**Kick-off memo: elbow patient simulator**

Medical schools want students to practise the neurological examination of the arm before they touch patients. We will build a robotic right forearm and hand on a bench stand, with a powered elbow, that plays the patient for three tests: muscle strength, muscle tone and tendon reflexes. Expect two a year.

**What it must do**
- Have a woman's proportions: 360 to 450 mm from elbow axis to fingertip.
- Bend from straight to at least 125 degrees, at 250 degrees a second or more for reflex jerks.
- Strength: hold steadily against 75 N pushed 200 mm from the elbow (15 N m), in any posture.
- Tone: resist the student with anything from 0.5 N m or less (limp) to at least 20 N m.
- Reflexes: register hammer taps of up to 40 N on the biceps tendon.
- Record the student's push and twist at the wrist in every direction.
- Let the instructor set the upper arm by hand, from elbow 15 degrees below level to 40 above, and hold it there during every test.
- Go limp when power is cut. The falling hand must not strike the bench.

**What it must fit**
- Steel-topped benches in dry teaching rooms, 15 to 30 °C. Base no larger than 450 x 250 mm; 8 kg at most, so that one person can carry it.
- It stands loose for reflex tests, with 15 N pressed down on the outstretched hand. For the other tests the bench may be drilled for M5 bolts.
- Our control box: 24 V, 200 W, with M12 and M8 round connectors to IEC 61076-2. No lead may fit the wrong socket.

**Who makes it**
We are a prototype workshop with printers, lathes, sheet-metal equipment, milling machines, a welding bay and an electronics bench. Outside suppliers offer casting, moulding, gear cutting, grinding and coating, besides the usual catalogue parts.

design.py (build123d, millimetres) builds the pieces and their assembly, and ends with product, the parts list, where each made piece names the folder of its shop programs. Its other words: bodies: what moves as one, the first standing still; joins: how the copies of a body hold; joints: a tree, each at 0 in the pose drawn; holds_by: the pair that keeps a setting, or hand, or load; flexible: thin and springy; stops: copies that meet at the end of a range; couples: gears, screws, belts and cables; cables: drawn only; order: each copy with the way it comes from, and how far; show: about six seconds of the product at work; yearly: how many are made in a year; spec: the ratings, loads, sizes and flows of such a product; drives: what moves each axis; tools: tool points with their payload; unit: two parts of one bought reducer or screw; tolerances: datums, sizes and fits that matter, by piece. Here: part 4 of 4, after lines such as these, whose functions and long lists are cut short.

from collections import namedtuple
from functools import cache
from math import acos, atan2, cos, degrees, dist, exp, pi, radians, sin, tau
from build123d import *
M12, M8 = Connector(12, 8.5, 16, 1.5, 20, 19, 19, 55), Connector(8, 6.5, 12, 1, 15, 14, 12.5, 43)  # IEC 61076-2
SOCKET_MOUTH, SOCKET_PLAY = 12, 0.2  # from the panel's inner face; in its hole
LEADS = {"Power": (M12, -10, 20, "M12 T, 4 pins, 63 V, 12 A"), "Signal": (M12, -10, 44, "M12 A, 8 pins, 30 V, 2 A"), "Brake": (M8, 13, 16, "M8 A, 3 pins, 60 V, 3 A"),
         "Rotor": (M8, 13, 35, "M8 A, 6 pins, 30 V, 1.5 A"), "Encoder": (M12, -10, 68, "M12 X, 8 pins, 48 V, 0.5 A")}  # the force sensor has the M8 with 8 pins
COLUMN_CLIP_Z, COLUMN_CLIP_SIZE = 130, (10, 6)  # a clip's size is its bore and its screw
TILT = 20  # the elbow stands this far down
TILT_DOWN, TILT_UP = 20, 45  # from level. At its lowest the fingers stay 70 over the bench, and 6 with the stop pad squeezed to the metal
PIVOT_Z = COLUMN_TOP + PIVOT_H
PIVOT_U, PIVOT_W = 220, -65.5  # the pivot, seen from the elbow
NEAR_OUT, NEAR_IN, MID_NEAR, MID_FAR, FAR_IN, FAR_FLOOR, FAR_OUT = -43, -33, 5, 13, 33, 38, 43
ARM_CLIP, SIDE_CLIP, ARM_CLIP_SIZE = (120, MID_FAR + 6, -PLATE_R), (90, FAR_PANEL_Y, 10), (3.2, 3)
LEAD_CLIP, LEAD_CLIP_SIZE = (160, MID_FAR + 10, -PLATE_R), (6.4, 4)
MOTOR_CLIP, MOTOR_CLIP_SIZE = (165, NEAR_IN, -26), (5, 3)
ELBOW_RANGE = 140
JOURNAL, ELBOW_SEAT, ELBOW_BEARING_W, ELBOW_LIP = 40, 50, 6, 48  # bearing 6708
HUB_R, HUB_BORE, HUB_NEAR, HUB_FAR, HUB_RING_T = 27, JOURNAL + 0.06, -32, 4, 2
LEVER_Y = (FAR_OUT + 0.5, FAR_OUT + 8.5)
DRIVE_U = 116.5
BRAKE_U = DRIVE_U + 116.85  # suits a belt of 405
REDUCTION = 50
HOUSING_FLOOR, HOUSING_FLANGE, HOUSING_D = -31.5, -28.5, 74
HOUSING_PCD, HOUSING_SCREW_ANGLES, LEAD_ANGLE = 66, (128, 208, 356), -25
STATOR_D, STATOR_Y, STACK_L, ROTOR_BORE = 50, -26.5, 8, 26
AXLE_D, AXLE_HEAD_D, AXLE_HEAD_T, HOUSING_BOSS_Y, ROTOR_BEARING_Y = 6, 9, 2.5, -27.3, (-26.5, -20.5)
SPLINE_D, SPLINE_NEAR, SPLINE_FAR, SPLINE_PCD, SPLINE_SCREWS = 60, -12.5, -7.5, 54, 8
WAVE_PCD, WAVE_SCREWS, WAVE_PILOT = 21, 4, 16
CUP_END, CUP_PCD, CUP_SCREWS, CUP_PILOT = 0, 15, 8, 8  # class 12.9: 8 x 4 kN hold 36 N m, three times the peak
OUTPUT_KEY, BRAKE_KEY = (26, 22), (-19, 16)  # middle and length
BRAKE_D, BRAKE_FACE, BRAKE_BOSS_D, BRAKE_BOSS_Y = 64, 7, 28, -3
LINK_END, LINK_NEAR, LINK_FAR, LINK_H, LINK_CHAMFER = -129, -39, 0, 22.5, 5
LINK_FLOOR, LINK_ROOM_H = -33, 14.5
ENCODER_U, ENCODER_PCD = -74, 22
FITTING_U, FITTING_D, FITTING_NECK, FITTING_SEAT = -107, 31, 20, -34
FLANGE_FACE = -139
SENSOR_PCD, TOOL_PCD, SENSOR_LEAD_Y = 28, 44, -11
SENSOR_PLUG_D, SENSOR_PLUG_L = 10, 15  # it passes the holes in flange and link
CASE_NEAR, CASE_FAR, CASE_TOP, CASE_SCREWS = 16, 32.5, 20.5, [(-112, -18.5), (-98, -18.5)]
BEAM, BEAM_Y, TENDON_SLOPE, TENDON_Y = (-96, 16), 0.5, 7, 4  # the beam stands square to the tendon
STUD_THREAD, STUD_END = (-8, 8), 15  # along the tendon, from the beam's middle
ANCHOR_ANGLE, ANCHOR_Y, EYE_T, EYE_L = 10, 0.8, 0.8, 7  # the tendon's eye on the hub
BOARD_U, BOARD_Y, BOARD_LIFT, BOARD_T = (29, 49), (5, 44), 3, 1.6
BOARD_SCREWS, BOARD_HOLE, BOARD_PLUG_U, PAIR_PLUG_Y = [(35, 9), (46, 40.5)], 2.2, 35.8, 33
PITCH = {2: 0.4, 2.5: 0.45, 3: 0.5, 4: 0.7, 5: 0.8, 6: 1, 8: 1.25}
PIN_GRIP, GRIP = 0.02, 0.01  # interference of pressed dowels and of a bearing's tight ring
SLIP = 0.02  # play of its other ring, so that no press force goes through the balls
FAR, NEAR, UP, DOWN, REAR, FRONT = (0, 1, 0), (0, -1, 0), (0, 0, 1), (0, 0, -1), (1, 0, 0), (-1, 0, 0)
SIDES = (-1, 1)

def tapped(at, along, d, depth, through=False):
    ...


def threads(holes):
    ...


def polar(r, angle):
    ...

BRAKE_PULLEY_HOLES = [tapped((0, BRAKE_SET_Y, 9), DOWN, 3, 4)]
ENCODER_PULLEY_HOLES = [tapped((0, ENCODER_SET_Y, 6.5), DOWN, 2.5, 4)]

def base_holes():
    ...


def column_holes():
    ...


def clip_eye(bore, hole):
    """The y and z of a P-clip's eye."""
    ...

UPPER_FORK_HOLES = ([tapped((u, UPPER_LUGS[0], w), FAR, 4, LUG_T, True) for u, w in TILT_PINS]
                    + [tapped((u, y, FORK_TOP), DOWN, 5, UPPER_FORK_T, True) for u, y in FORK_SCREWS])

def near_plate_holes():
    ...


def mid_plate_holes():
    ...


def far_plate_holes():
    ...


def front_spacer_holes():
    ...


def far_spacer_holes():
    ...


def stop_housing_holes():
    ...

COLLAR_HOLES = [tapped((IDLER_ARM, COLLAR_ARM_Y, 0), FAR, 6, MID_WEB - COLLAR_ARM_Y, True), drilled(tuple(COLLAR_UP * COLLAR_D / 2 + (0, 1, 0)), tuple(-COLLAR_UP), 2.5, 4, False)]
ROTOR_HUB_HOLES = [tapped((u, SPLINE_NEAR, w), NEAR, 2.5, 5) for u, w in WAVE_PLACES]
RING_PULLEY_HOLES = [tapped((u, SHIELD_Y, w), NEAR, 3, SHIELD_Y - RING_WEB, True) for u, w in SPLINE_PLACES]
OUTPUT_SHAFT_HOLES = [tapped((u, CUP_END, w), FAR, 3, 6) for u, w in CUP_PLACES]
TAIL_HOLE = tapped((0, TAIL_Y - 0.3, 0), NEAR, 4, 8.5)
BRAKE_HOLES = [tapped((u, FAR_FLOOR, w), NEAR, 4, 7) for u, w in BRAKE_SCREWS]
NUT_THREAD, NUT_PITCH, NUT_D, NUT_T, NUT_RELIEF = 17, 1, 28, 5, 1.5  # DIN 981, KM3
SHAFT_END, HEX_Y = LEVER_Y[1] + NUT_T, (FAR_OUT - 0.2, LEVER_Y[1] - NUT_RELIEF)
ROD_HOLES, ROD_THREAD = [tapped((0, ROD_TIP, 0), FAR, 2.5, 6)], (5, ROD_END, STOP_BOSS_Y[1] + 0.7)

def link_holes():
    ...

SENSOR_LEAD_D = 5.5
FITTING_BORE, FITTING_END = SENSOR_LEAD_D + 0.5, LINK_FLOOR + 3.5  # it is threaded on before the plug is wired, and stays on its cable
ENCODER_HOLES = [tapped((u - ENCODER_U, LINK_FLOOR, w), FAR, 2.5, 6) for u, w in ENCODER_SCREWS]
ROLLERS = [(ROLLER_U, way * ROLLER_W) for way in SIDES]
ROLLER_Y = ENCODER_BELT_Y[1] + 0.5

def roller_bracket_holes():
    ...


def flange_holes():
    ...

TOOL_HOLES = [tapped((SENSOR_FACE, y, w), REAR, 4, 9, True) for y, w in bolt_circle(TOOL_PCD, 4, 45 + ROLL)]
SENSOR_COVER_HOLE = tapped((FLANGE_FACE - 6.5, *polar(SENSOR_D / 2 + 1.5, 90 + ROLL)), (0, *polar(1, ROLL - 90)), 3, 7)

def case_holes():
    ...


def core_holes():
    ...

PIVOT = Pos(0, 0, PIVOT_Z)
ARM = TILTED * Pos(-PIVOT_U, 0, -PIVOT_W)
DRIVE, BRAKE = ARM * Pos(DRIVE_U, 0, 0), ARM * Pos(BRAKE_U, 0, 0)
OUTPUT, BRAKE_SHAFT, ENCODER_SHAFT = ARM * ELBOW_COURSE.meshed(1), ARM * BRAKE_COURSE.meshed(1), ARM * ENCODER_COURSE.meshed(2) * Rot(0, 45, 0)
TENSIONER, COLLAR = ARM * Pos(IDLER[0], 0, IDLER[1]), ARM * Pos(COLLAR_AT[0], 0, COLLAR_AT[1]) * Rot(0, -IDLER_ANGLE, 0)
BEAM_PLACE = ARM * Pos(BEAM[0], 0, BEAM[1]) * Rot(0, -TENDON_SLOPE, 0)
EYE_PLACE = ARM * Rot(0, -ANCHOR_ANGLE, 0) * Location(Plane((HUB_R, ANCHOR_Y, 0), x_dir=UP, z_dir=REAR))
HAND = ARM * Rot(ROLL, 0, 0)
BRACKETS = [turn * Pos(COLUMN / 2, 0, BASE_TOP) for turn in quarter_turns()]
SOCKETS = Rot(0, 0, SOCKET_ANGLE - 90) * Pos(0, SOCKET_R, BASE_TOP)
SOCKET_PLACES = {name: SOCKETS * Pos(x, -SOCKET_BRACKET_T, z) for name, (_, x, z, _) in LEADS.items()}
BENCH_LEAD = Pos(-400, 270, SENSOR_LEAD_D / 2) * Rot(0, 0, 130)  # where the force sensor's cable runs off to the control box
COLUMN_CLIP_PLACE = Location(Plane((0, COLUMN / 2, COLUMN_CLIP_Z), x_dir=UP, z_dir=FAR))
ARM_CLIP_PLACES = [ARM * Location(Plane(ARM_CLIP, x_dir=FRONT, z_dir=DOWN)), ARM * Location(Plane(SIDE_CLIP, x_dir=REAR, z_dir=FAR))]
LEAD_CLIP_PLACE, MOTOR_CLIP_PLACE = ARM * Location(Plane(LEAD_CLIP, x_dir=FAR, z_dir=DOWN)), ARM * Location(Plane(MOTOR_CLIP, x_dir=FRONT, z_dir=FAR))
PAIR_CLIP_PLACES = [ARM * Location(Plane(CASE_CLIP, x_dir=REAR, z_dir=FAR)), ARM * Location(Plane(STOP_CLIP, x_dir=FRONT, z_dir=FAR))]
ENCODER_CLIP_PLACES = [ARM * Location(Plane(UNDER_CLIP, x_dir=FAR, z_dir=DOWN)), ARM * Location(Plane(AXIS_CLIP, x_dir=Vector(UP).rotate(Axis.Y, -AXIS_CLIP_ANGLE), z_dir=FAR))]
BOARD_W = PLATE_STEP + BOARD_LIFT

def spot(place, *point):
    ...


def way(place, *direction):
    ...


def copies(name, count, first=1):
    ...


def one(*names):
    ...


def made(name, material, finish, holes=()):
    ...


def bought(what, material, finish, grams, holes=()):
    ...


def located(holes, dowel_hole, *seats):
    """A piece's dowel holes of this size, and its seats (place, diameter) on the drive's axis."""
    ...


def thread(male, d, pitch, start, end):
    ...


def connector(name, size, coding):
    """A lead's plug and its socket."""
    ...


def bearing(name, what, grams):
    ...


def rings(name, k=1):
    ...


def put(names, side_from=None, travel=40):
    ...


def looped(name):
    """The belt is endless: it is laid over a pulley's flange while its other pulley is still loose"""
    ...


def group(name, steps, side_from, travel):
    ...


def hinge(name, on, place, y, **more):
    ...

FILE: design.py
def run(body, place, *points):
    """Points of a cable on one body; a point may have its direction after it."""
    return [[body, spot(place, *p[:3]), *([way(place, *p[3:])] if p[3:] else [])] for p in points]


AL, HARD_AL, STAINLESS, CREAM, BLACK = "aluminium 6061-T6", "aluminium 7075-T6", "stainless steel 303", "#f1ebcb plastic", "blackened steel"
MOTOR = "frameless torque motor 50 x 8, bore 26, 0.25 N m, 24 V, 6.8 A"
REDUCER = "strain wave reducer, short cup component set 17, 50 to 1, 11 N m"
BRAKE_UNIT = "magnetorheological rotary brake 64 x 31, 4 N m at 12 V 1 A"
PIVOT_JOINT = "pivot joint for 40 x 40 profile, die-cast"
ROTOR_ENCODER = "magnetic encoder ring and reader 25, bore 16, absolute 16 bit, 5 V"
ELBOW_ENCODER = "absolute rotary encoder 28 mm, shaft 5, 14 bit, 5 V"
FORCE_SENSOR = "six-axis force sensor 67 x 25, 200 N, 12 N m, safe to 900 N and 55 N m, with an M8 socket in its back"
IDLER_UNIT = "plain idler 32 x 26, with two ball bearings on a sleeve 27 long, bore 6"
OPEN_BEARING = "thin section ball bearing 6708, 40 x 50 x 6, open"
ARM_UP, ARM_DOWN, ARM_FRONT, HAND_UP = way(ARM, *UP), way(ARM, *DOWN), way(ARM, *FRONT), way(HAND, *UP)
STAND = Location()


def through_clip(body, place, size, way_x, aside=(0, 0)):
    """A cable's way through a clip's eye, along or against its x; aside is its radius and angle in the bundle."""
    y, z = (a + b for a, b in zip(clip_eye(*size), polar(*aside)))
    return run(body, place, *[(end * way_x * (size[1] + 2), y, z, way_x, 0, 0) for end in SIDES])


def down_the_column(aside, lead, across_plug=0):
    """A cable's way from beside the tilt axis, in a slack loop behind the column and through its clip, into its plug."""
    x, y = polar(*aside)
    size = LEADS[lead][0]
    end = size.reach - SOCKET_MOUTH - size.length
    return (run("upper arm", ARM, (PIVOT_U - 18 + x, 56 + y, PIVOT_W + 8 + x, 0.9, 0.3, -0.4)) + run("stand", STAND, (48 + x, 76 + y, PIVOT_Z - 42, *DOWN))
            + through_clip("stand", COLUMN_CLIP_PLACE, COLUMN_CLIP_SIZE, -1, aside)
            + run("stand", SOCKET_PLACES[lead], (across_plug, end - 14, 16, *DOWN), (across_plug, end, 0, *FAR)))


def from_motor(d, offset, radius, aside):
    """A lead's way out of the motor housing, through the clip inside the brake belt's loop, past that belt's far edge and through the clip under the frame."""
    slot, y = DRIVE * Rot(0, -LEAD_ANGLE, 0), NEAR_IN + d / 2 + 0.1
    a, b = polar(*aside)
    return (run("upper arm", slot, (radius, y, offset, *REAR), (HOUSING_D / 2, y, offset, *REAR)) + through_clip("upper arm", MOTOR_CLIP_PLACE, MOTOR_CLIP_SIZE, -1, aside)
            + run("upper arm", ARM, (181 - b, -18, -16 + a, *FAR), (179 - b, -5 + a, -26, -0.2, 0.2, -1)) + through_clip("upper arm", LEAD_CLIP_PLACE, LEAD_CLIP_SIZE, 1, (aside[0] + 0.5, aside[1] / 2 + 240)))


def tendon_lead(phase):
    """One core of the twisted pair from the tendon sensor to the reflex board. It flexes between two clips, which grip it in a sleeve, the second one by the elbow's axis."""
    first, second = ([tuple((ARM.inverse() * place * Pos(end * turn * 5, *clip_eye(*ARM_CLIP_SIZE))).position) for end in SIDES] for place, turn in zip(PAIR_CLIP_PLACES, (1, -1)))
    middle = Edge.make_spline([first[1], (-54, 48, 1), (-30, 70, -3), (-12, 77, 0), (-3, 68, 7.5), second[0]], [REAR, REAR], scale=False)
    last = Edge.make_spline([second[1], (23, 61, 19), (20, 50, 31), (21, 37, 34), (BOARD_U[0], PAIR_PLUG_Y, BOARD_W + 3.8)], [REAR, REAR], scale=False)

    def twisted(lay, count):
        cuts = [Plane(lay @ (k / count), x_dir=Vector(UP).cross(lay % (k / count)), z_dir=lay % (k / count)) for k in range(count + 1)]
        return [tuple(cut.from_local_coords(polar(0.55, phase + 90 * k))) for k, cut in enumerate(cuts)]
    (y, w), loose = polar(0.55, phase), twisted(middle, 20)
    lead_out = [(BEAM[0], CASE_FAR + out, BEAM[1] + y, *FAR) for out in (-4, 0.5)]
    lead_out += [(BEAM[0] + 3, CASE_FAR + 6 + y, BEAM[1] - 5), (first[0][0], first[0][1] + y, first[0][2] + w, *REAR)]
    return run("forearm", ARM, *lead_out, *loose[:14]) + run("upper arm", ARM, (*loose[18], *middle % 0.9), loose[20], *twisted(last, 12))


product = {
    "name": "Elbow patient simulator on its stand",
    "yearly": 2,
    "pieces": {
        **made("Base", AL, "#9a9ea3 anodised aluminium", base_holes()),
        **made("Bench spacer", "aluminium 5052-H32", "aluminium"),
        **made("Column", "aluminium 6063-T6", "aluminium", column_holes()),
        **made("Socket bracket", "aluminium 5052-H32", "aluminium"),
        **made("Saddle", AL, "aluminium"),
        **made("Near plate", HARD_AL, "aluminium", near_plate_holes()),
        **made("Mid plate", HARD_AL, "aluminium", mid_plate_holes()),
        **made("Far plate", HARD_AL, "aluminium", far_plate_holes()),
        **made("Front spacer", AL, "aluminium", front_spacer_holes()),
        **made("Far spacer", AL, "aluminium", far_spacer_holes()),
        **made("Stop housing", HARD_AL, "aluminium", stop_housing_holes()),
        **made("Stop lever", "alloy steel 42CrMo4", "steel"),
        **made("Stop pad", "TPU", "black rubber"),  # 90 Shore A
        **made("Bend pad", "TPU", "black rubber"),
        **made("Motor housing", AL, "aluminium"),
        **made("Rotor axle", STAINLESS, "stainless steel"),
        **made("Rotor hub", HARD_AL, "aluminium", ROTOR_HUB_HOLES),
        **made("Ring pulley", HARD_AL, "aluminium", RING_PULLEY_HOLES),
        **made("Ring flange", "aluminium 5052-H32", "aluminium"),
        **made("Grease shield", "aluminium 5052-H32", "aluminium"),
        **made("Spline bell", HARD_AL, "aluminium"),
        **made("Clamp ring", "stainless steel 304", "stainless steel"),
        **made("Output shaft", "alloy steel 42CrMo4", "steel", [*OUTPUT_SHAFT_HOLES, TAIL_HOLE]),
        **made("Tensioner collar", STAINLESS, "stainless steel", COLLAR_HOLES),
        "Elbow shaft": {"folder": "elbow_shaft", "material": HARD_AL, "finish": "aluminium", "threads": [thread(True, NUT_THREAD, NUT_PITCH, (0, SHAFT_END, 0), (0, LEVER_Y[1], 0))]},
        **made("Shaft cap", AL, "aluminium"),
        **made("Hub ring", AL, "aluminium"),
        **made("Elbow pulley", HARD_AL, "aluminium"),
        "Centre rod": {"folder": "centre_rod", "material": STAINLESS, "finish": "stainless steel",
                       "threads": threads(ROD_HOLES) + [thread(True, ROD_THREAD[0], PITCH[ROD_THREAD[0]], (0, ROD_THREAD[1], 0), (0, ROD_THREAD[2], 0))]},
        **made("Forearm link", AL, "aluminium", link_holes()),
        **made("Roller bracket", AL, "aluminium", roller_bracket_holes()),
        **made("Roller post", STAINLESS, "stainless steel"),
        **made("Cable fitting", "acetal (POM)", "black plastic"),
        **made("Sensor flange", AL, "aluminium", flange_holes()),
        **made("Wrist core", AL, "aluminium", core_holes()),
        **made("Hand", "PA12", CREAM),
        **made("Upper shell", "PA12", CREAM),
        **made("Lower shell", "PA12", CREAM),
        **made("Tendon case", AL, "#17181c anodised aluminium", case_holes()),
        **made("Reflex board", "FR4", "#c8965a plastic"),
        "Foot": {"bought": "FOOT 12x3"},
        "Foot bracket": bought("die-cast corner bracket for 40 profile, M6 and M5", "aluminium A380", "#b4b0a6 paint", 55),
        "Slot nut": {**bought("T-slot nut for profile, slot 8, M6", "mild steel", "zinc steel", 12), "threads": threads([tapped((0, 0, 1.2), DOWN, 6, 7.6)])},
        "Lower fork": bought(PIVOT_JOINT, "aluminium A380", "#b4b0a6 paint", 95),
        "Upper fork": bought(PIVOT_JOINT, "aluminium A380", "#a09c94 paint", 75, UPPER_FORK_HOLES),
        "Pivot sleeve": bought("spacer sleeve 8.4 x 22 x 16", "mild steel", BLACK, 35),
        "Cone washer": bought("countersunk finishing washer M8, 24 across", "stainless steel", "stainless steel", 11),
        **{piece: entry for name, (size, _, _, coding) in LEADS.items() for piece, entry in connector(name, size, coding).items()},
        **{name: {**bought(f"panel nut M{size.panel} x {size.pitch}", "brass", "nickel", grams), "threads": [thread(False, size.panel, size.pitch, (0, 0, 0), (0, 0, 3))]}
           for name, size, grams in (("Socket nut", M12, 2.8), ("Small socket nut", M8, 1.4))},
        "Column clip": bought("nylon P-clip 10 mm, M6", "PA6", "black plastic", 1.5),
        **{name: bought("nylon P-clip 3.2 mm, M3", "PA6", "black plastic", 0.3) for name in ("Arm clip", "Pair clip", "Encoder clip")},
        "Motor clip": bought("nylon P-clip 5 mm, M3", "PA6", "black plastic", 0.4),
        "Lead clip": bought("nylon P-clip 6.4 mm, M4", "PA6", "black plastic", 0.7),
        "Cable tie": {**bought("cable tie 2.5 wide, nylon, 80 N", "PA6", "black plastic", 0.1), "flexible": True},
        "Motor stator": bought(MOTOR, "laminated silicon steel", "steel", 40),
        "Motor windings": bought(MOTOR, "copper, potted", "copper", 21),
        "Motor rotor": bought(MOTOR, "steel ring with neodymium magnets", "nickel", 33),
        "Rotor encoder reader": bought(ROTOR_ENCODER, "FR4", "green plastic", 2),
        "Rotor encoder ring": bought(ROTOR_ENCODER, "magnetised steel", "black steel", 2),
        "Circular spline": bought(REDUCER, "cast iron", "grey steel", 48),
        "Flexspline": bought(REDUCER, "alloy steel", "bright steel", 15),
        "Wave generator": bought(REDUCER, "bearing steel", "bright steel", 32),
        "Brake case": bought(BRAKE_UNIT, "steel, zinc plated", "#a39377 paint", 600, BRAKE_HOLES),
        "Brake rotor": bought(BRAKE_UNIT, "steel", "bright steel", 110),
        "Elbow encoder body": bought(ELBOW_ENCODER, "aluminium", "#77746e paint", 50, ENCODER_HOLES),
        "Elbow encoder shaft": bought(ELBOW_ENCODER, "stainless steel", "stainless steel", 5),
        "Force sensor": {**bought(FORCE_SENSOR, "aluminium, anodised", "#1c58bb paint", 125),
                         "threads": threads([SENSOR_COVER_HOLE]) + [thread(False, M8.thread, 1, (FLANGE_FACE, SENSOR_LEAD_Y, 0), (FLANGE_FACE - M8.reach - 0.5, SENSOR_LEAD_Y, 0))]},
        "Sensor plug": {**bought("short keyed cable plug M8, 8 pins, 30 V, 1.5 A", "brass, nickel plated", "nickel", 6), "threads": [thread(True, M8.thread, 1, (0, 0, 0), (-M8.reach, 0, 0))]},
        "Force sensor plate": bought(FORCE_SENSOR, "aluminium, anodised", "#6f6358 paint", 55, TOOL_HOLES),
        "Tendon sensor": bought("strain gauge beam 4 x 4, shank 6, 28 long, 350 ohm, 300 N, safe to 450 N", "stainless steel 17-4", "stainless steel", 4.4),
        "Tendon stud": {**bought("swage stud M2 for 1 mm wire rope", "stainless steel", "stainless steel", 0.6), "threads": [thread(True, 2, PITCH[2], *[(u, 0, 0) for u in STUD_THREAD])]},
        "Tendon eye": bought("swage eye M3 for 1 mm wire rope", "stainless steel", "stainless steel", 0.2),
        "Output pulley": bought("timing pulley 5GT, 18 teeth, 25 mm belt, bore 10, keyway", "steel C45", "black steel", 105),
        "Brake pulley": bought("timing pulley 5GT, 16 teeth, 15 mm belt, bore 10, keyway, no flanges", "aluminium 6061", "aluminium", 18, BRAKE_PULLEY_HOLES),
        "Idler wheel": bought(IDLER_UNIT, "aluminium 6061", "aluminium", 46),
        "Idler sleeve": bought(IDLER_UNIT, "bearing steel", "bright steel", 26),
        **{name: bought("timing pulley GT2, 16 teeth, 4 mm belt, bore 5", "aluminium 6061", "aluminium", 2.5, ENCODER_PULLEY_HOLES) for name in ("Fixed pulley", "Encoder pulley")},
        "Elbow belt": {**bought("high-torque timing belt 5GT, 5 mm pitch, 25 wide, endless, 380 long, 76 teeth", "rubber", "black rubber", 38), "flexible": True},
        "Brake belt": {**bought("high-torque timing belt 5GT, 5 mm pitch, 15 wide, endless, 405 long, 81 teeth", "rubber", "black rubber", 24), "flexible": True},
        "Encoder belt": {**bought("timing belt round-tooth 2 mm, 4 wide, endless, 180 long, 90 teeth", "rubber", "#4a3a30 rubber", 1), "flexible": True},
        **bearing("Elbow bearing", OPEN_BEARING, 22),
        "Elbow bearing cage": bought(OPEN_BEARING, "PA6", "black plastic", 1),
        **bearing("Far bearing", "ball bearing 6805-2RS, 25 x 37 x 7", 22),
        "Rod bush": bought("wrapped composite bush 8 x 10 x 5.5", "steel, lined with bronze and PTFE", "grey steel", 1.1),
        # The ring spins when the arm is limp, so its two bearings have shields that don't rub.
        **bearing("Bell bearing", "thin section ball bearing 6708ZZ C3, 40 x 50 x 6", 23),
        "Wave washer": {**bought("wave spring washer for bearing 6708, 49.6 x 45.5 x 0.5, four waves, 2.6 high when free, 60 N at 1.5", "spring steel", "bright steel", 1), "flexible": True},
        **bearing("Ring bearing", "thin section ball bearing 6711ZZ C3, 55 x 68 x 7", 50),
        **bearing("Output bearing", "ball bearing 6804-2RS C3, 20 x 32 x 7", 18),
        **bearing("Tail bearing", "ball bearing 6800ZZ, 10 x 19 x 5", 5.5),
        **bearing("Rotor bearing", "ball bearing 686ZZ, 6 x 13 x 5", 2.7),
        **bearing("Roller", "ball bearing 603ZZ, 3 x 9 x 5", 1.4),
        **{name: bought("parallel key DIN6885 A 6 x 6 x 20", "steel C45", "steel", 5.3) for name in ("Link key", "Elbow pulley key")},
        "Output key": bought("parallel key DIN6885 A 3 x 3 x 22", "steel C45", "steel", 1.5),
        "Pulley key": bought("parallel key DIN6885 A 3 x 3 x 16", "steel C45", "steel", 1.1),
        "Rotor circlip": {**bought("shaft circlip DIN 471 6 x 0.7", "spring steel", BLACK, 0.1), "flexible": True},
        "Circlip": {**bought("shaft circlip DIN 471 20 x 1.2", "spring steel", BLACK, 1.3), "flexible": True},
        "Snap ring": {**bought("flat wire snap ring for bores SB 32, 1.5 thick, groove 33 x 1.6", "spring steel", BLACK, 2.4), "flexible": True},
        "Shaft nut": {**bought("bearing lock nut DIN 981 KM3, M17 x 1", "steel", BLACK, 13), "threads": [thread(False, NUT_THREAD, NUT_PITCH, (0, 0, 0), (0, 0, NUT_T))]},
        "Tail washer": bought("large washer ISO 7093, M4", "mild steel", "zinc steel", 0.8),
        "Saddle shim": bought("shim ring 4 x 8 x 0.5, steel, DIN 988", "steel", "steel", 0.15),
        "Board spacer": bought("spacer sleeve 2.2 x 4 x 3", "PA6", "white plastic", 0.02),
        **{name: {"bought": size, "finish": BLACK} for name, size in {
            "Tilt stop screw": "ISO4762 M4x12", "Near saddle screw": "ISO4762 M4x12", "Far saddle screw": "ISO4762 M4x8", "Near plate screw": "ISO7380 M4x20",
            "Mid plate screw": "ISO4762 M4x12", "Far plate screw": "ISO4762 M4x35", "Housing screw": "ISO7380 M3x8", "Wave generator screw": "ISO4762 M2.5x6",
            "Spline screw": "ISO4762 M3x12", "Flexspline screw": "ISO4762 M3x8", "Brake screw": "ISO7380 M4x10", "Brake set screw": "ISO4026 M3x4",
            "Hub set screw": "ISO4026 M5x6", "Tail screw": "ISO7380 M4x8", "Idler screw": "ISO7380 M6x45", "Encoder screw": "ISO4762 M2.5x10", "Encoder set screw": "ISO4026 M2.5x4", "Roller bracket screw": "ISO4762 M3x12",
            "Flange cap screw": "ISO4762 M4x12", "Sensor screw": "ISO4762 M4x16", "Core screw": "ISO7380 M4x16", "Shell screw": "ISO4762 M3x12",
            "Wrist screw": "ISO4762 M3x16", "Case screw": "ISO4762 M3x25", "Stop screw": "ISO4762 M3x18", "Fixed set screw": "ISO4026 M2.5x4"}.items()},
        **{name: {"bought": size, "finish": "zinc steel"} for name, size in {"Pivot screw": "ISO10642 M8x55", "Pivot washer": "ISO7089 M8", "Pivot nut": "ISO4032 M8"}.items()},
        **{name: {"bought": size, "finish": "stainless steel"} for name, size in {
            "Foot screw": "ISO4762 M5x16", "Post screw": "ISO4762 M6x20", "Post washer": "ISO7089 M6", "Socket bracket screw": "ISO7380 M4x6", "Lead clip screw": "ISO7380 M4x6",
            "Column clip screw": "ISO7380 M6x12", "Column screw": "ISO10642 M8x25",
            "Fork screw": "ISO10642 M5x10", "Front dowel": "ISO2338 5x16", "Far dowel": "ISO2338 4x35", "Arm clip screw": "ISO7380 M3x6",
            "Rod washer": "ISO7089 M5", "Rod nut": "DIN1587 M5", "Fixed pulley washer": "ISO7089 M2.5", "Fixed pulley screw": "ISO4762 M2.5x6", "Roller screw": "ISO7380 M3x16",
            "Flange button screw": "ISO7380 M4x16", "Sensor cover screw": "ISO7380 M3x6", "Hand screw": "ISO4762 M3x12", "Board screw": "ISO4762 M2x8", "Far board screw": "ISO4762 M2x4",
            "Stop dowel": "ISO2338 4x16", "Idler washer": "ISO7089 M6", "Motor clip screw": "ISO7380 M3x6", "Pair clip screw": "ISO7380 M3x5", "Case clip screw": "ISO7380 M3x6",
            "Axis clip screw": "ISO7380 M3x5", "Case dowel": "ISO2338 3x10", "Tendon nut": "ISO4032 M2", "Tendon screw": "ISO7380 M3x6"}.items()},
    },
    "tolerances": {
        "Near plate": located(near_plate_holes(), 5, ((DRIVE_U, NEAR_IN, 0), AXLE_HEAD_D)),
        "Mid plate": located(mid_plate_holes(), 5, ((DRIVE_U, MID_NEAR, 0), ELBOW_SEAT + SLIP)),
        "Front spacer": located(front_spacer_holes(), 5 - PIN_GRIP),
        "Far plate": located(far_plate_holes(), 4 - PIN_GRIP), "Stop housing": located(stop_housing_holes(), 4),
        "Forearm link": located(link_holes(), 3 - PIN_GRIP), "Tendon case": located(case_holes(), 3),
    },
    "bodies": {
        "stand": one("Base"),
        "upper arm": one("Upper fork", "Pivot sleeve", "Cone washer", "Pivot screw", "Pivot washer", "Pivot nut", "Saddle", "Near plate", "Mid plate", "Far plate", "Front spacer",
                         "Far spacer", "Near plate screw", "Stop housing", "Stop pad", "Bend pad", "Lead clip", "Lead clip screw", "Motor clip", "Motor clip screw", "Pair clip screw",
                         "Motor housing", "Rotor axle", "Motor stator", "Rotor encoder reader", "Rotor circlip", "Ring bearing inner ring", "Bell bearing outer ring", "Wave washer",
                         "Tail bearing outer ring", "Elbow bearing outer ring", "Elbow bearing cage", "Far bearing outer ring", "Brake case", "Brake belt", "Elbow belt", "Idler sleeve",
                         "Idler washer", "Idler screw", "Tensioner collar", "Centre rod", "Rod washer", "Rod nut", "Fixed pulley", "Fixed set screw", "Fixed pulley washer",
                         "Fixed pulley screw", "Reflex board", "Board spacer", "Board screw", "Far board screw", "Axis clip screw") + ["Pair clip-2", "Encoder clip-2"]
        + [copy for name in ("Tilt stop screw", "Fork screw", "Near saddle screw", "Far saddle screw", "Saddle shim", "Far dowel", "Stop dowel", "Mid plate screw", "Arm clip",
                             "Arm clip screw", "Rotor bearing inner ring", "Motor windings") for copy in copies(name, 2)]
        + copies("Front dowel", 4) + copies("Far plate screw", 3) + copies("Housing screw", 3) + copies("Brake screw", 4) + copies("Stop screw", 4),
        "forearm": one("Elbow shaft", "Shaft cap", "Rod bush", "Elbow bearing inner ring", "Far bearing inner ring", "Hub ring", "Link key", "Elbow pulley key", "Elbow pulley",
                       "Stop lever", "Shaft nut", "Hub set screw", "Circlip", "Cable tie", "Forearm link", "Elbow encoder body", "Encoder belt", "Roller bracket", "Cable fitting", "Sensor flange",
                       "Force sensor", "Force sensor plate", "Sensor plug", "Sensor cover screw", "Wrist core", "Hand", "Upper shell", "Lower shell", "Tendon case",
                       "Tendon sensor", "Tendon stud", "Tendon eye", "Tendon screw", "Pair clip", "Encoder clip")
        + [copy for name in ("Roller bracket screw", "Roller post", "Roller inner ring", "Roller screw", "Flange button screw", "Flange cap screw", "Hand screw",
                             "Case screw", "Case dowel", "Case clip screw", "Tendon nut") for copy in copies(name, 2)]
        + [copy for name in ("Encoder screw", "Sensor screw", "Core screw", "Shell screw", "Wrist screw") for copy in copies(name, 4)],
        "rotor": one("Motor rotor", "Rotor hub", "Rotor encoder ring", "Wave generator") + copies("Rotor bearing outer ring", 2) + copies("Wave generator screw", WAVE_SCREWS),
        "output": one("Flexspline", "Clamp ring", "Output shaft", "Output bearing inner ring", "Tail bearing inner ring", "Output key", "Output pulley", "Tail washer", "Tail screw") + copies("Flexspline screw", CUP_SCREWS),
        "ring": one("Ring pulley", "Ring flange", "Grease shield", "Circular spline", "Spline bell", "Ring bearing outer ring", "Bell bearing inner ring", "Output bearing outer ring", "Snap ring")
        + copies("Spline screw", SPLINE_SCREWS),
        "brake": one("Brake rotor", "Brake pulley", "Brake set screw", "Pulley key"),
        "idler": one("Idler wheel"),
        "encoder": one("Elbow encoder shaft", "Encoder pulley", "Encoder set screw"),
        "lower roller": ["Roller outer ring-1"],
        "upper roller": ["Roller outer ring-2"],
    },
    "joins": [
        *[[copy, "Base-1", "glue"] for copy in copies("Foot", 4) + copies("Bench spacer", 4)],
        *[[dowel, "Front spacer-1", "press"] for dowel in copies("Front dowel", 4)],
        *[[dowel, "Far spacer-1", "press"] for dowel in copies("Far dowel", 2)],
        *[[dowel, "Far plate-1", "press"] for dowel in copies("Stop dowel", 2)],
        *[[dowel, "Forearm link-1", "press"] for dowel in copies("Case dowel", 2)],
        *[[*one(a, b), "glue"] for a, b in (("Motor stator", "Motor housing"), ("Motor rotor", "Rotor hub"), ("Rotor encoder ring", "Rotor hub"), ("Rotor encoder reader", "Motor housing"),
                                            ("Ring flange", "Ring pulley"), ("Tendon sensor", "Tendon case"), ("Stop pad", "Stop housing"), ("Bend pad", "Stop housing"),
                                            ("Shaft cap", "Elbow shaft"))],
        *[[*one(a, b), "press"] for a, b in (("Rotor axle", "Motor housing"), ("Ring bearing outer ring", "Ring pulley"), ("Bell bearing inner ring", "Spline bell"),
                                             ("Output bearing inner ring", "Output shaft"), ("Output bearing outer ring", "Spline bell"), ("Elbow bearing inner ring", "Elbow shaft"),
                                             ("Far bearing inner ring", "Elbow shaft"), ("Elbow pulley", "Elbow shaft"), ("Rod bush", "Shaft cap"))],
        *[[ring, "Rotor hub-1", "press"] for ring in copies("Rotor bearing outer ring", 2)],
    ],
    "joints": [
        {**hinge("tilt", "stand", PIVOT, 0), "moves": "upper arm", "range": [TILT - TILT_DOWN, TILT + TILT_UP], "holds_by": one("Upper fork", "Lower fork")},
        {**hinge("elbow", "upper arm", ARM, -15), "moves": "forearm", "range": [0, ELBOW_RANGE]},
        hinge("output", "upper arm", DRIVE, OUTPUT_KEY[0]),
        hinge("rotor", "upper arm", DRIVE, STATOR_Y),
        hinge("ring", "upper arm", DRIVE, SPLINE_NEAR),
        # The brake holds only while its coil has current; without it the arm sinks to its stop
        hinge("brake", "upper arm", BRAKE, BRAKE_FACE, holds_by=one("Brake case", "Brake rotor")),
        hinge("idler", "upper arm", TENSIONER, OUTPUT_KEY[0]),
        hinge("encoder", "forearm", ENCODER_SHAFT, LINK_FLOOR),
        *[hinge(name, "forearm", ARM * Pos(u, 0, w), ROLLER_Y - 2.5) for name, (u, w) in zip(("lower roller", "upper roller"), ROLLERS)],
    ],
    "stops": [{"joint": "elbow", "at": 0, "between": one("Stop lever", "Stop pad")}, {"joint": "elbow", "at": ELBOW_RANGE, "between": one("Stop lever", "Bend pad")},
              *[{"joint": "tilt", "at": end, "between": one("Tilt stop screw", "Lower fork")} for end in (TILT - TILT_DOWN, TILT + TILT_UP)]],
    "couples": [
        {"follows": "output", "drive": "elbow", "between": one("Output pulley", "Elbow pulley"), "belt": "Elbow belt-1"},
        {"follows": "idler", "drive": "elbow", "between": one("Idler wheel", "Elbow pulley"), "belt": "Elbow belt-1", "crossed": True},
        # The reducer is a differential: rotor = 51 x ring - 50 x output. The ratio is that with the ring held
        {"follows": "rotor", "drive": "output", "ratio": -REDUCTION, "between": one("Wave generator", "Flexspline"), "unit": True},
        {"follows": "brake", "drive": "ring", "between": one("Brake pulley", "Ring pulley"), "belt": "Brake belt-1"},
        {"follows": "encoder", "drive": "elbow", "between": one("Encoder pulley", "Fixed pulley"), "belt": "Encoder belt-1"},
        *[{"follows": name, "drive": "encoder", "between": [roller, "Encoder pulley-1"], "belt": "Encoder belt-1", "crossed": True}
          for name, roller in zip(("lower roller", "upper roller"), copies("Roller outer ring", 2))],
    ],
    # 0.25 N m x 50 x 2 x 0.75 x 0.95 = 17.8 N m, against the examiner's 15 and the forearm's 1.6.
    # The brake slips at 4 N m x 50 / 16 x 50 / 51 x 2 = 24.5 N m, for which the motor draws 10 A. 5000 rpm / 100 = 300 degrees a second.
    "drives": [{"joint": "elbow", "by": one("Motor stator", "Motor rotor"), "rated": 17, "peak": 24, "speed": 300}],
    "tools": [{"on": "Hand-1", "at": spot(HAND, -290, 0, 0), "payload_kg": 1}],
    # The control box (PC, fused 24 V 200 W supply, drivers, stop button) is a cabinet of its own. Its stop button cuts motor and brake, and the arm goes limp.
    #   24 V, 6.8 A, 10 A peak: servo driver - power socket and plug, pins 1 to 3 - three PTFE wires of 0.75 mm2 - stator; pin 4 bonds the socket bracket to the box
    #   12 V, 1 A:    brake current driver - brake socket and plug, pins 1 and 3 - brake cable - coil
    #   5 V, 0.1 A:   servo driver - rotor socket and plug (supply, clock, data) - rotor encoder
    #   5 V, 0.1 A:   counter board - encoder socket and plug (supply, clock, data) - elbow encoder
    #   3.3 V, 20 mA: input board - signal socket and plug, pins 1 to 6 - reflex board's J1 (tap sensor, tendon signal); its latched J2 - pink pair - tendon sensor
    #   The screens end on the plugs' shells. The force sensor's cable runs from its plug to the receiver in the box; it is drawn only as far as the bench
    "cables": [
        *[{"d": 1.6, "finish": "black plastic", "through": from_motor(1.6, -1.7 * k, 23, (1.65, 120 + 60 * k)) + down_the_column((3.9, 155 + 25 * k), "Power", 1.7 * (k - 1))} for k in range(3)],
        {"d": 2.4, "finish": "grey plastic", "through": from_motor(2.4, 2.4, 16, (1.25, 0)) + down_the_column((3.4, 105), "Rotor")},
        {"d": 3, "finish": "black rubber", "through": run("upper arm", ARM, (BRAKE_U - BRAKE_D / 2, 22, 0, *FRONT), (186, 22, -3, -0.8, -0.4, -0.3), (175, 9, -7, -0.2, -1, -0.2),
                                                            (171, -4, -23, *DOWN), (169, 8, -35, *FAR))
         + through_clip("upper arm", LEAD_CLIP_PLACE, LEAD_CLIP_SIZE, 1, (1.6, 125)) + down_the_column((3.4, 255), "Brake")},
        # The encoder's cable is clipped under the tendon case and again beside the elbow's axis. It flexes only between these clips, outside the stop housing.
        {"d": 3.2, "finish": "grey plastic", "through": run("forearm", ARM, (ENCODER_U, 8, -14, *DOWN), (ENCODER_U, 11.3, -21.9, 0, 1, -1)) + through_clip("forearm", ENCODER_CLIP_PLACES[0], ARM_CLIP_SIZE, 1)
         + run("forearm", ARM, (-73, 58, -36, 0.15, 0.8, -0.55), (-48, 80, -49, 0.95, 0, 0.35)) + through_clip("upper arm", ENCODER_CLIP_PLACES[1], ARM_CLIP_SIZE, 1)
         + run("upper arm", ARM, (42, 61, -28, 1, -0.15, -0.3), (80, 46, -40, 0.8, -0.5, 0)) + through_clip("upper arm", ARM_CLIP_PLACES[0], ARM_CLIP_SIZE, -1)
         + run("upper arm", ARM, (160, 44, -46, 0.8, 0.3, -0.4)) + down_the_column((3.3, 35), "Encoder")},
        {"d": 3.2, "finish": "grey plastic", "through": run("upper arm", ARM, (BOARD_PLUG_U + 1, BOARD_Y[1], BOARD_W + 3.2, 0.6, 1, -0.3), (54, 51.5, 26.5, 0.8, 0, -0.6))
         + through_clip("upper arm", ARM_CLIP_PLACES[1], ARM_CLIP_SIZE, 1) + run("upper arm", ARM, (125, 55, -8, 0.85, 0, -0.5), (160, 53, -34, 0.85, 0, -0.5)) + down_the_column((3.3, 325), "Signal")},
        *[{"d": 1, "finish": finish, "through": tendon_lead(phase)} for finish, phase in (("#e0508f plastic", 0), ("#5a1530 plastic", 180))],
        # The tendon is a prestretched steel wire rope of 300 N/mm, drawn up to 20 N by the stud's nuts. A tap of 20 N sinks it 3.9 and pulls it with 120 N,
        # one of 50 N 5.5 and 210 N. At 6.2 and 270 N it lies on the link's ledge, which takes the rest of a harder blow.
        {"d": 1, "finish": "#3a322c plastic", "through": run("forearm", BEAM_PLACE, (STUD_END, TENDON_Y, 0, *REAR))
         + run("forearm", ARM, *[(u, y, w, w, 0, -u) for y, (u, w) in ((1.8, polar(HUB_R + 0.55, 90 + TENDON_SLOPE)), (1.5, polar(HUB_R + 0.55, 72)), (1.2, polar(HUB_R + 0.6, 48)))])
         + run("forearm", EYE_PLACE, (EYE_L, 0, 0.9, -1, 0, 0.15))},
        {"d": SENSOR_LEAD_D, "finish": "black rubber",
         "through": run("forearm", ARM, (FLANGE_FACE + SENSOR_PLUG_L, SENSOR_LEAD_Y, 0, *REAR), (FITTING_U, FITTING_END + 2.5, 0, *NEAR), (FITTING_U, LINK_NEAR - 7, 0, *NEAR),
                        (-117, -65, -20, -0.35, 0, -1), (-143, -45, -58, -0.65, 0.7, -0.25), (-176, 10, -49, -0.4, 0.9, 0.1))
         + run("stand", BENCH_LEAD, (0, 0, 0, *REAR))},
    ],
    # The screws of the drive and its pulleys, the shaft nut and the rod nut are set with thread locker.
    "order": [
        put("Base"), put(copies("Bench spacer", 4), DOWN, 10), put(copies("Foot", 4), DOWN, 10),
        put(copies("Foot bracket", 4), UP), put(copies("Foot screw", 4), UP),
        *group("post", [put("Column"), put(copies("Slot nut", 5), DOWN, COLUMN_CLIP_Z + 20), put("Column clip", FAR), put("Column clip screw", FAR)], UP, 60),
        *[put([f"{name}-{k + 1}"], way(place, *REAR)) for k, place in enumerate(BRACKETS) for name in ("Post washer", "Post screw")],
        put("Socket bracket", UP), put(copies("Socket bracket screw", 2), UP, 10), put([f"{name} socket-1" for name in LEADS], way(SOCKETS, *NEAR), 20),
        put(copies("Socket nut", 3), way(SOCKETS, *FAR), 20), put(copies("Small socket nut", 2), way(SOCKETS, *FAR), 20),
        put("Lower fork", UP), put("Column screw", UP, 80),
        put("Upper fork", ARM_UP, 60), put("Pivot sleeve", FRONT), put("Cone washer", NEAR), put("Pivot screw", NEAR, 60), put("Pivot washer", FAR), put("Pivot nut", FAR),
        put(copies("Tilt stop screw", 2), NEAR), put("Saddle", ARM_UP), put(copies("Fork screw", 2), ARM_UP),
        *group("frame", [
            put("Near plate"),
            *group("motor", [
                put("Motor housing"), put("Rotor axle", NEAR), put("Rotor encoder reader", FAR), put(one("Motor stator") + copies("Motor windings", 2), FAR),
                *group("magnets", [put("Rotor hub"), put(rings("Rotor bearing", 1), NEAR), put(rings("Rotor bearing", 2), FAR), put("Motor rotor", NEAR), put("Rotor encoder ring", NEAR)], FAR, 30),
                put("Rotor circlip", FAR)], FAR, 30),
            put(copies("Housing screw", 3), FAR), put("Motor clip", FAR), put("Motor clip screw", FAR),
            # Ring pulley and bell are warmed to 80 C, and their bearings drop in with retaining compound.
            *group("large pulley", [put("Ring pulley"), put(rings("Ring bearing"), NEAR), put("Ring flange", NEAR)], FAR, 30),
            put("Brake belt", FAR), put("Grease shield", FAR), put("Wave generator", FAR), put(copies("Wave generator screw", WAVE_SCREWS), FAR),
            # Built on the bench: the shaft is pressed in while a tube backs the inner ring, and the cup and teeth are packed with grease.
            *group("cup", [put("Spline bell"), put(rings("Output bearing"), NEAR), put("Snap ring", NEAR), put("Output shaft", NEAR, 70), put("Flexspline", NEAR), put("Clamp ring", NEAR),
                           *[put(copies("Flexspline screw", CUP_SCREWS)[k::2], NEAR) for k in (0, 1)], put("Circular spline", NEAR)], FAR, 30),
            put(copies("Spline screw", SPLINE_SCREWS), FAR), put(rings("Bell bearing"), FAR),  # warmed to 80 C, the bearing slides on by hand
            *group("tie", [put("Front spacer"), put(copies("Front dowel", 2), NEAR), put(copies("Front dowel", 2, 3), FAR)], FAR, 20), put("Near plate screw", NEAR),
            *group("elbow", [put("Elbow shaft"), *group("cap", [put("Shaft cap"), put("Rod bush", NEAR)], NEAR, 20), put("Link key", ARM_FRONT),
                             *group("link", [put("Forearm link"), put(copies("Case dowel", 2), FAR)], NEAR, 60),
                             put("Hub set screw", ARM_DOWN, 15), put("Hub ring", NEAR), put(rings("Elbow bearing") + one("Elbow bearing cage"), NEAR),
                             put("Tendon eye", way(EYE_PLACE, *UP)), put("Tendon screw", way(EYE_PLACE, *UP))], FAR, 30),
            *group("middle", [put("Mid plate"), put("Wave washer", NEAR)], FAR, 80),
            put(copies("Mid plate screw", 2), FAR), put(one("Elbow pulley key"), ARM_FRONT, 10), put("Output key", way(OUTPUT, *FRONT), 10),
            put("Output pulley", FAR), looped("Elbow belt"), put("Elbow pulley", FAR, 50),  # warmed to 80 C, the pulley slides on by hand
            *group("bar", [put("Far spacer"), put(copies("Far dowel", 2), FAR), put("Arm clip", ARM_DOWN), put("Arm clip screw", ARM_DOWN),
                           put("Lead clip", ARM_DOWN), put("Lead clip screw", ARM_DOWN)], FAR, 20),
            # The brake stands at the front of its slots, so that its pulley enters a slack belt; the elbow belt is slack until the idler goes in.
            *group("far side", [put("Far plate"), put(copies("Stop dowel", 2), FAR), put(one("Brake case", "Brake rotor"), NEAR),
                                put(copies("Brake screw", 4), FAR), put("Pulley key", way(BRAKE_SHAFT, *FRONT), 10), put("Brake pulley", NEAR),
                                put("Brake set screw", way(BRAKE_SHAFT, *UP), 15), put(["Arm clip-2"], FAR), put(["Arm clip screw-2"], FAR)], FAR, 80),
            put(copies("Far plate screw", 3), FAR), put(rings("Far bearing"), FAR),  # pressed on by its inner ring, it slides into the plate
            put(rings("Tail bearing"), FAR), put("Tail washer", FAR), put("Tail screw", FAR),
            put(one("Idler wheel", "Idler sleeve"), ARM_DOWN), {"put": one("Tensioner collar"), "path": [(0, -6, 0), way(ARM, 0, 0, 60)]},
            put("Idler washer", FAR), put("Idler screw", FAR, 50), put("Stop lever", FAR), put("Shaft nut", FAR),
            *group("stops", [put("Stop housing"), put(one("Stop pad", "Bend pad"), NEAR), put(["Pair clip-2", "Encoder clip-2"], FAR),
                             put(one("Pair clip screw", "Axis clip screw"), FAR)], FAR, 30), put(copies("Stop screw", 4), FAR),
        ], ARM_UP, 40),
        put(copies("Near saddle screw", 2), NEAR), put(copies("Saddle shim", 2), ARM_UP, 15), put(copies("Far saddle screw", 2), FAR),
        put("Centre rod", NEAR, 120), put("Rod washer", FAR), put("Rod nut", FAR),
        put(one("Elbow encoder body", "Elbow encoder shaft"), FAR, 70), put(copies("Encoder screw", 4), NEAR), put("Roller bracket", NEAR), put(copies("Roller bracket screw", 2), NEAR),
        # Both flanged pulleys are laid into the thin belt and slide onto their shafts together; the rollers follow, and the encoder is then drawn tight in its slots.
        *group("thin belt", [put(one("Fixed pulley", "Encoder pulley")), looped("Encoder belt")], NEAR, 20),
        put("Fixed set screw", ARM_UP, 10), put("Fixed pulley washer", NEAR), put("Fixed pulley screw", NEAR), put("Encoder set screw", way(ENCODER_SHAFT, *UP), 10),
        put(copies("Roller post", 2), NEAR), put(rings("Roller", 1), NEAR), put(rings("Roller", 2), NEAR), put(copies("Roller screw", 2), NEAR),
        put("Cable fitting", NEAR), put("Circlip", FAR),

        put("Sensor flange", ARM_FRONT), put(copies("Flange button screw", 2) + copies("Flange cap screw", 2), ARM_FRONT),
        # The cable's plug is led forward through link and flange and screwed into the sensor; the cable is then drawn back and tied.
        *group("sensor", [put(one("Force sensor", "Force sensor plate")), put("Sensor cover screw", HAND_UP), put("Sensor plug", way(ARM, *REAR), 15)], ARM_FRONT, 40),
        put(copies("Sensor screw", 4), ARM_FRONT), put("Cable tie", FAR),
        put("Wrist core", ARM_FRONT), put(copies("Core screw", 4), ARM_FRONT, 20), put("Hand", ARM_FRONT, 30), put(copies("Hand screw", 2), HAND_UP),
        put("Lower shell", way(HAND, *DOWN)), put("Upper shell", HAND_UP),
        *[put(copies(name, 2, first), way(HAND, *outward)) for name in ("Shell screw", "Wrist screw") for first, outward in ((1, NEAR), (3, FAR))],
        *group("tendon", [put("Tendon case"), put("Tendon sensor", NEAR), put("Pair clip", FAR), put("Case clip screw", FAR),
                          put("Encoder clip", ARM_DOWN), put(["Case clip screw-2"], ARM_DOWN),
                          *group("stud", [put("Tendon stud"), put(["Tendon nut-2"], way(BEAM_PLACE, *FRONT), 15)], way(BEAM_PLACE, *REAR), 15),
                          put("Tendon nut", way(BEAM_PLACE, *FRONT), 10)], FAR, 30), put(copies("Case screw", 2), FAR),
        put("Board spacer", ARM_UP), put("Reflex board", ARM_UP), put(one("Board screw", "Far board screw"), ARM_UP),
        *[{"put": one(f"{name} plug"), "path": [way(SOCKETS, 0, -12, 0), (0, 0, 60)]} for name in LEADS],
    ],
    "show": [
        {"move": {"tilt": 12}, "seconds": 0.8},  # the examiner slackens the pivot nut and sets the upper arm
        {"move": {"elbow": 135}, "seconds": 1.6},  # the motor bends the elbow
        {"move": {"elbow": 45, "ring": -176}, "seconds": 1.4},  # the examiner stretches it against the slipping brake
        {"move": {"elbow": 72}, "seconds": 0.25}, {"move": {"elbow": 45}, "seconds": 0.45},  # a tendon reflex
        *[{"move": {"elbow": angle}, "seconds": 0.12} for angle in (52, 44, 52, 44)],  # tremor
        {"move": {"elbow": 0, "ring": -263, "tilt": 0}, "seconds": 1.1},  # brake off: limp
    ],
    # Standing free, the base bears 26 N down on the hand but only 9 N sideways on the raised one, so two screw clamps hold its rear corners in reflex tests.
    # For tone and strength tests it is bolted to the bench through its four corner holes: 4 kN on each M5 bolt are 31 MPa on its spacer.
    "spec": {"grams": 5800, "volts": 24, "watts": 200, "loads": [{"joint": "elbow", "newton_metres": 15}]},
}
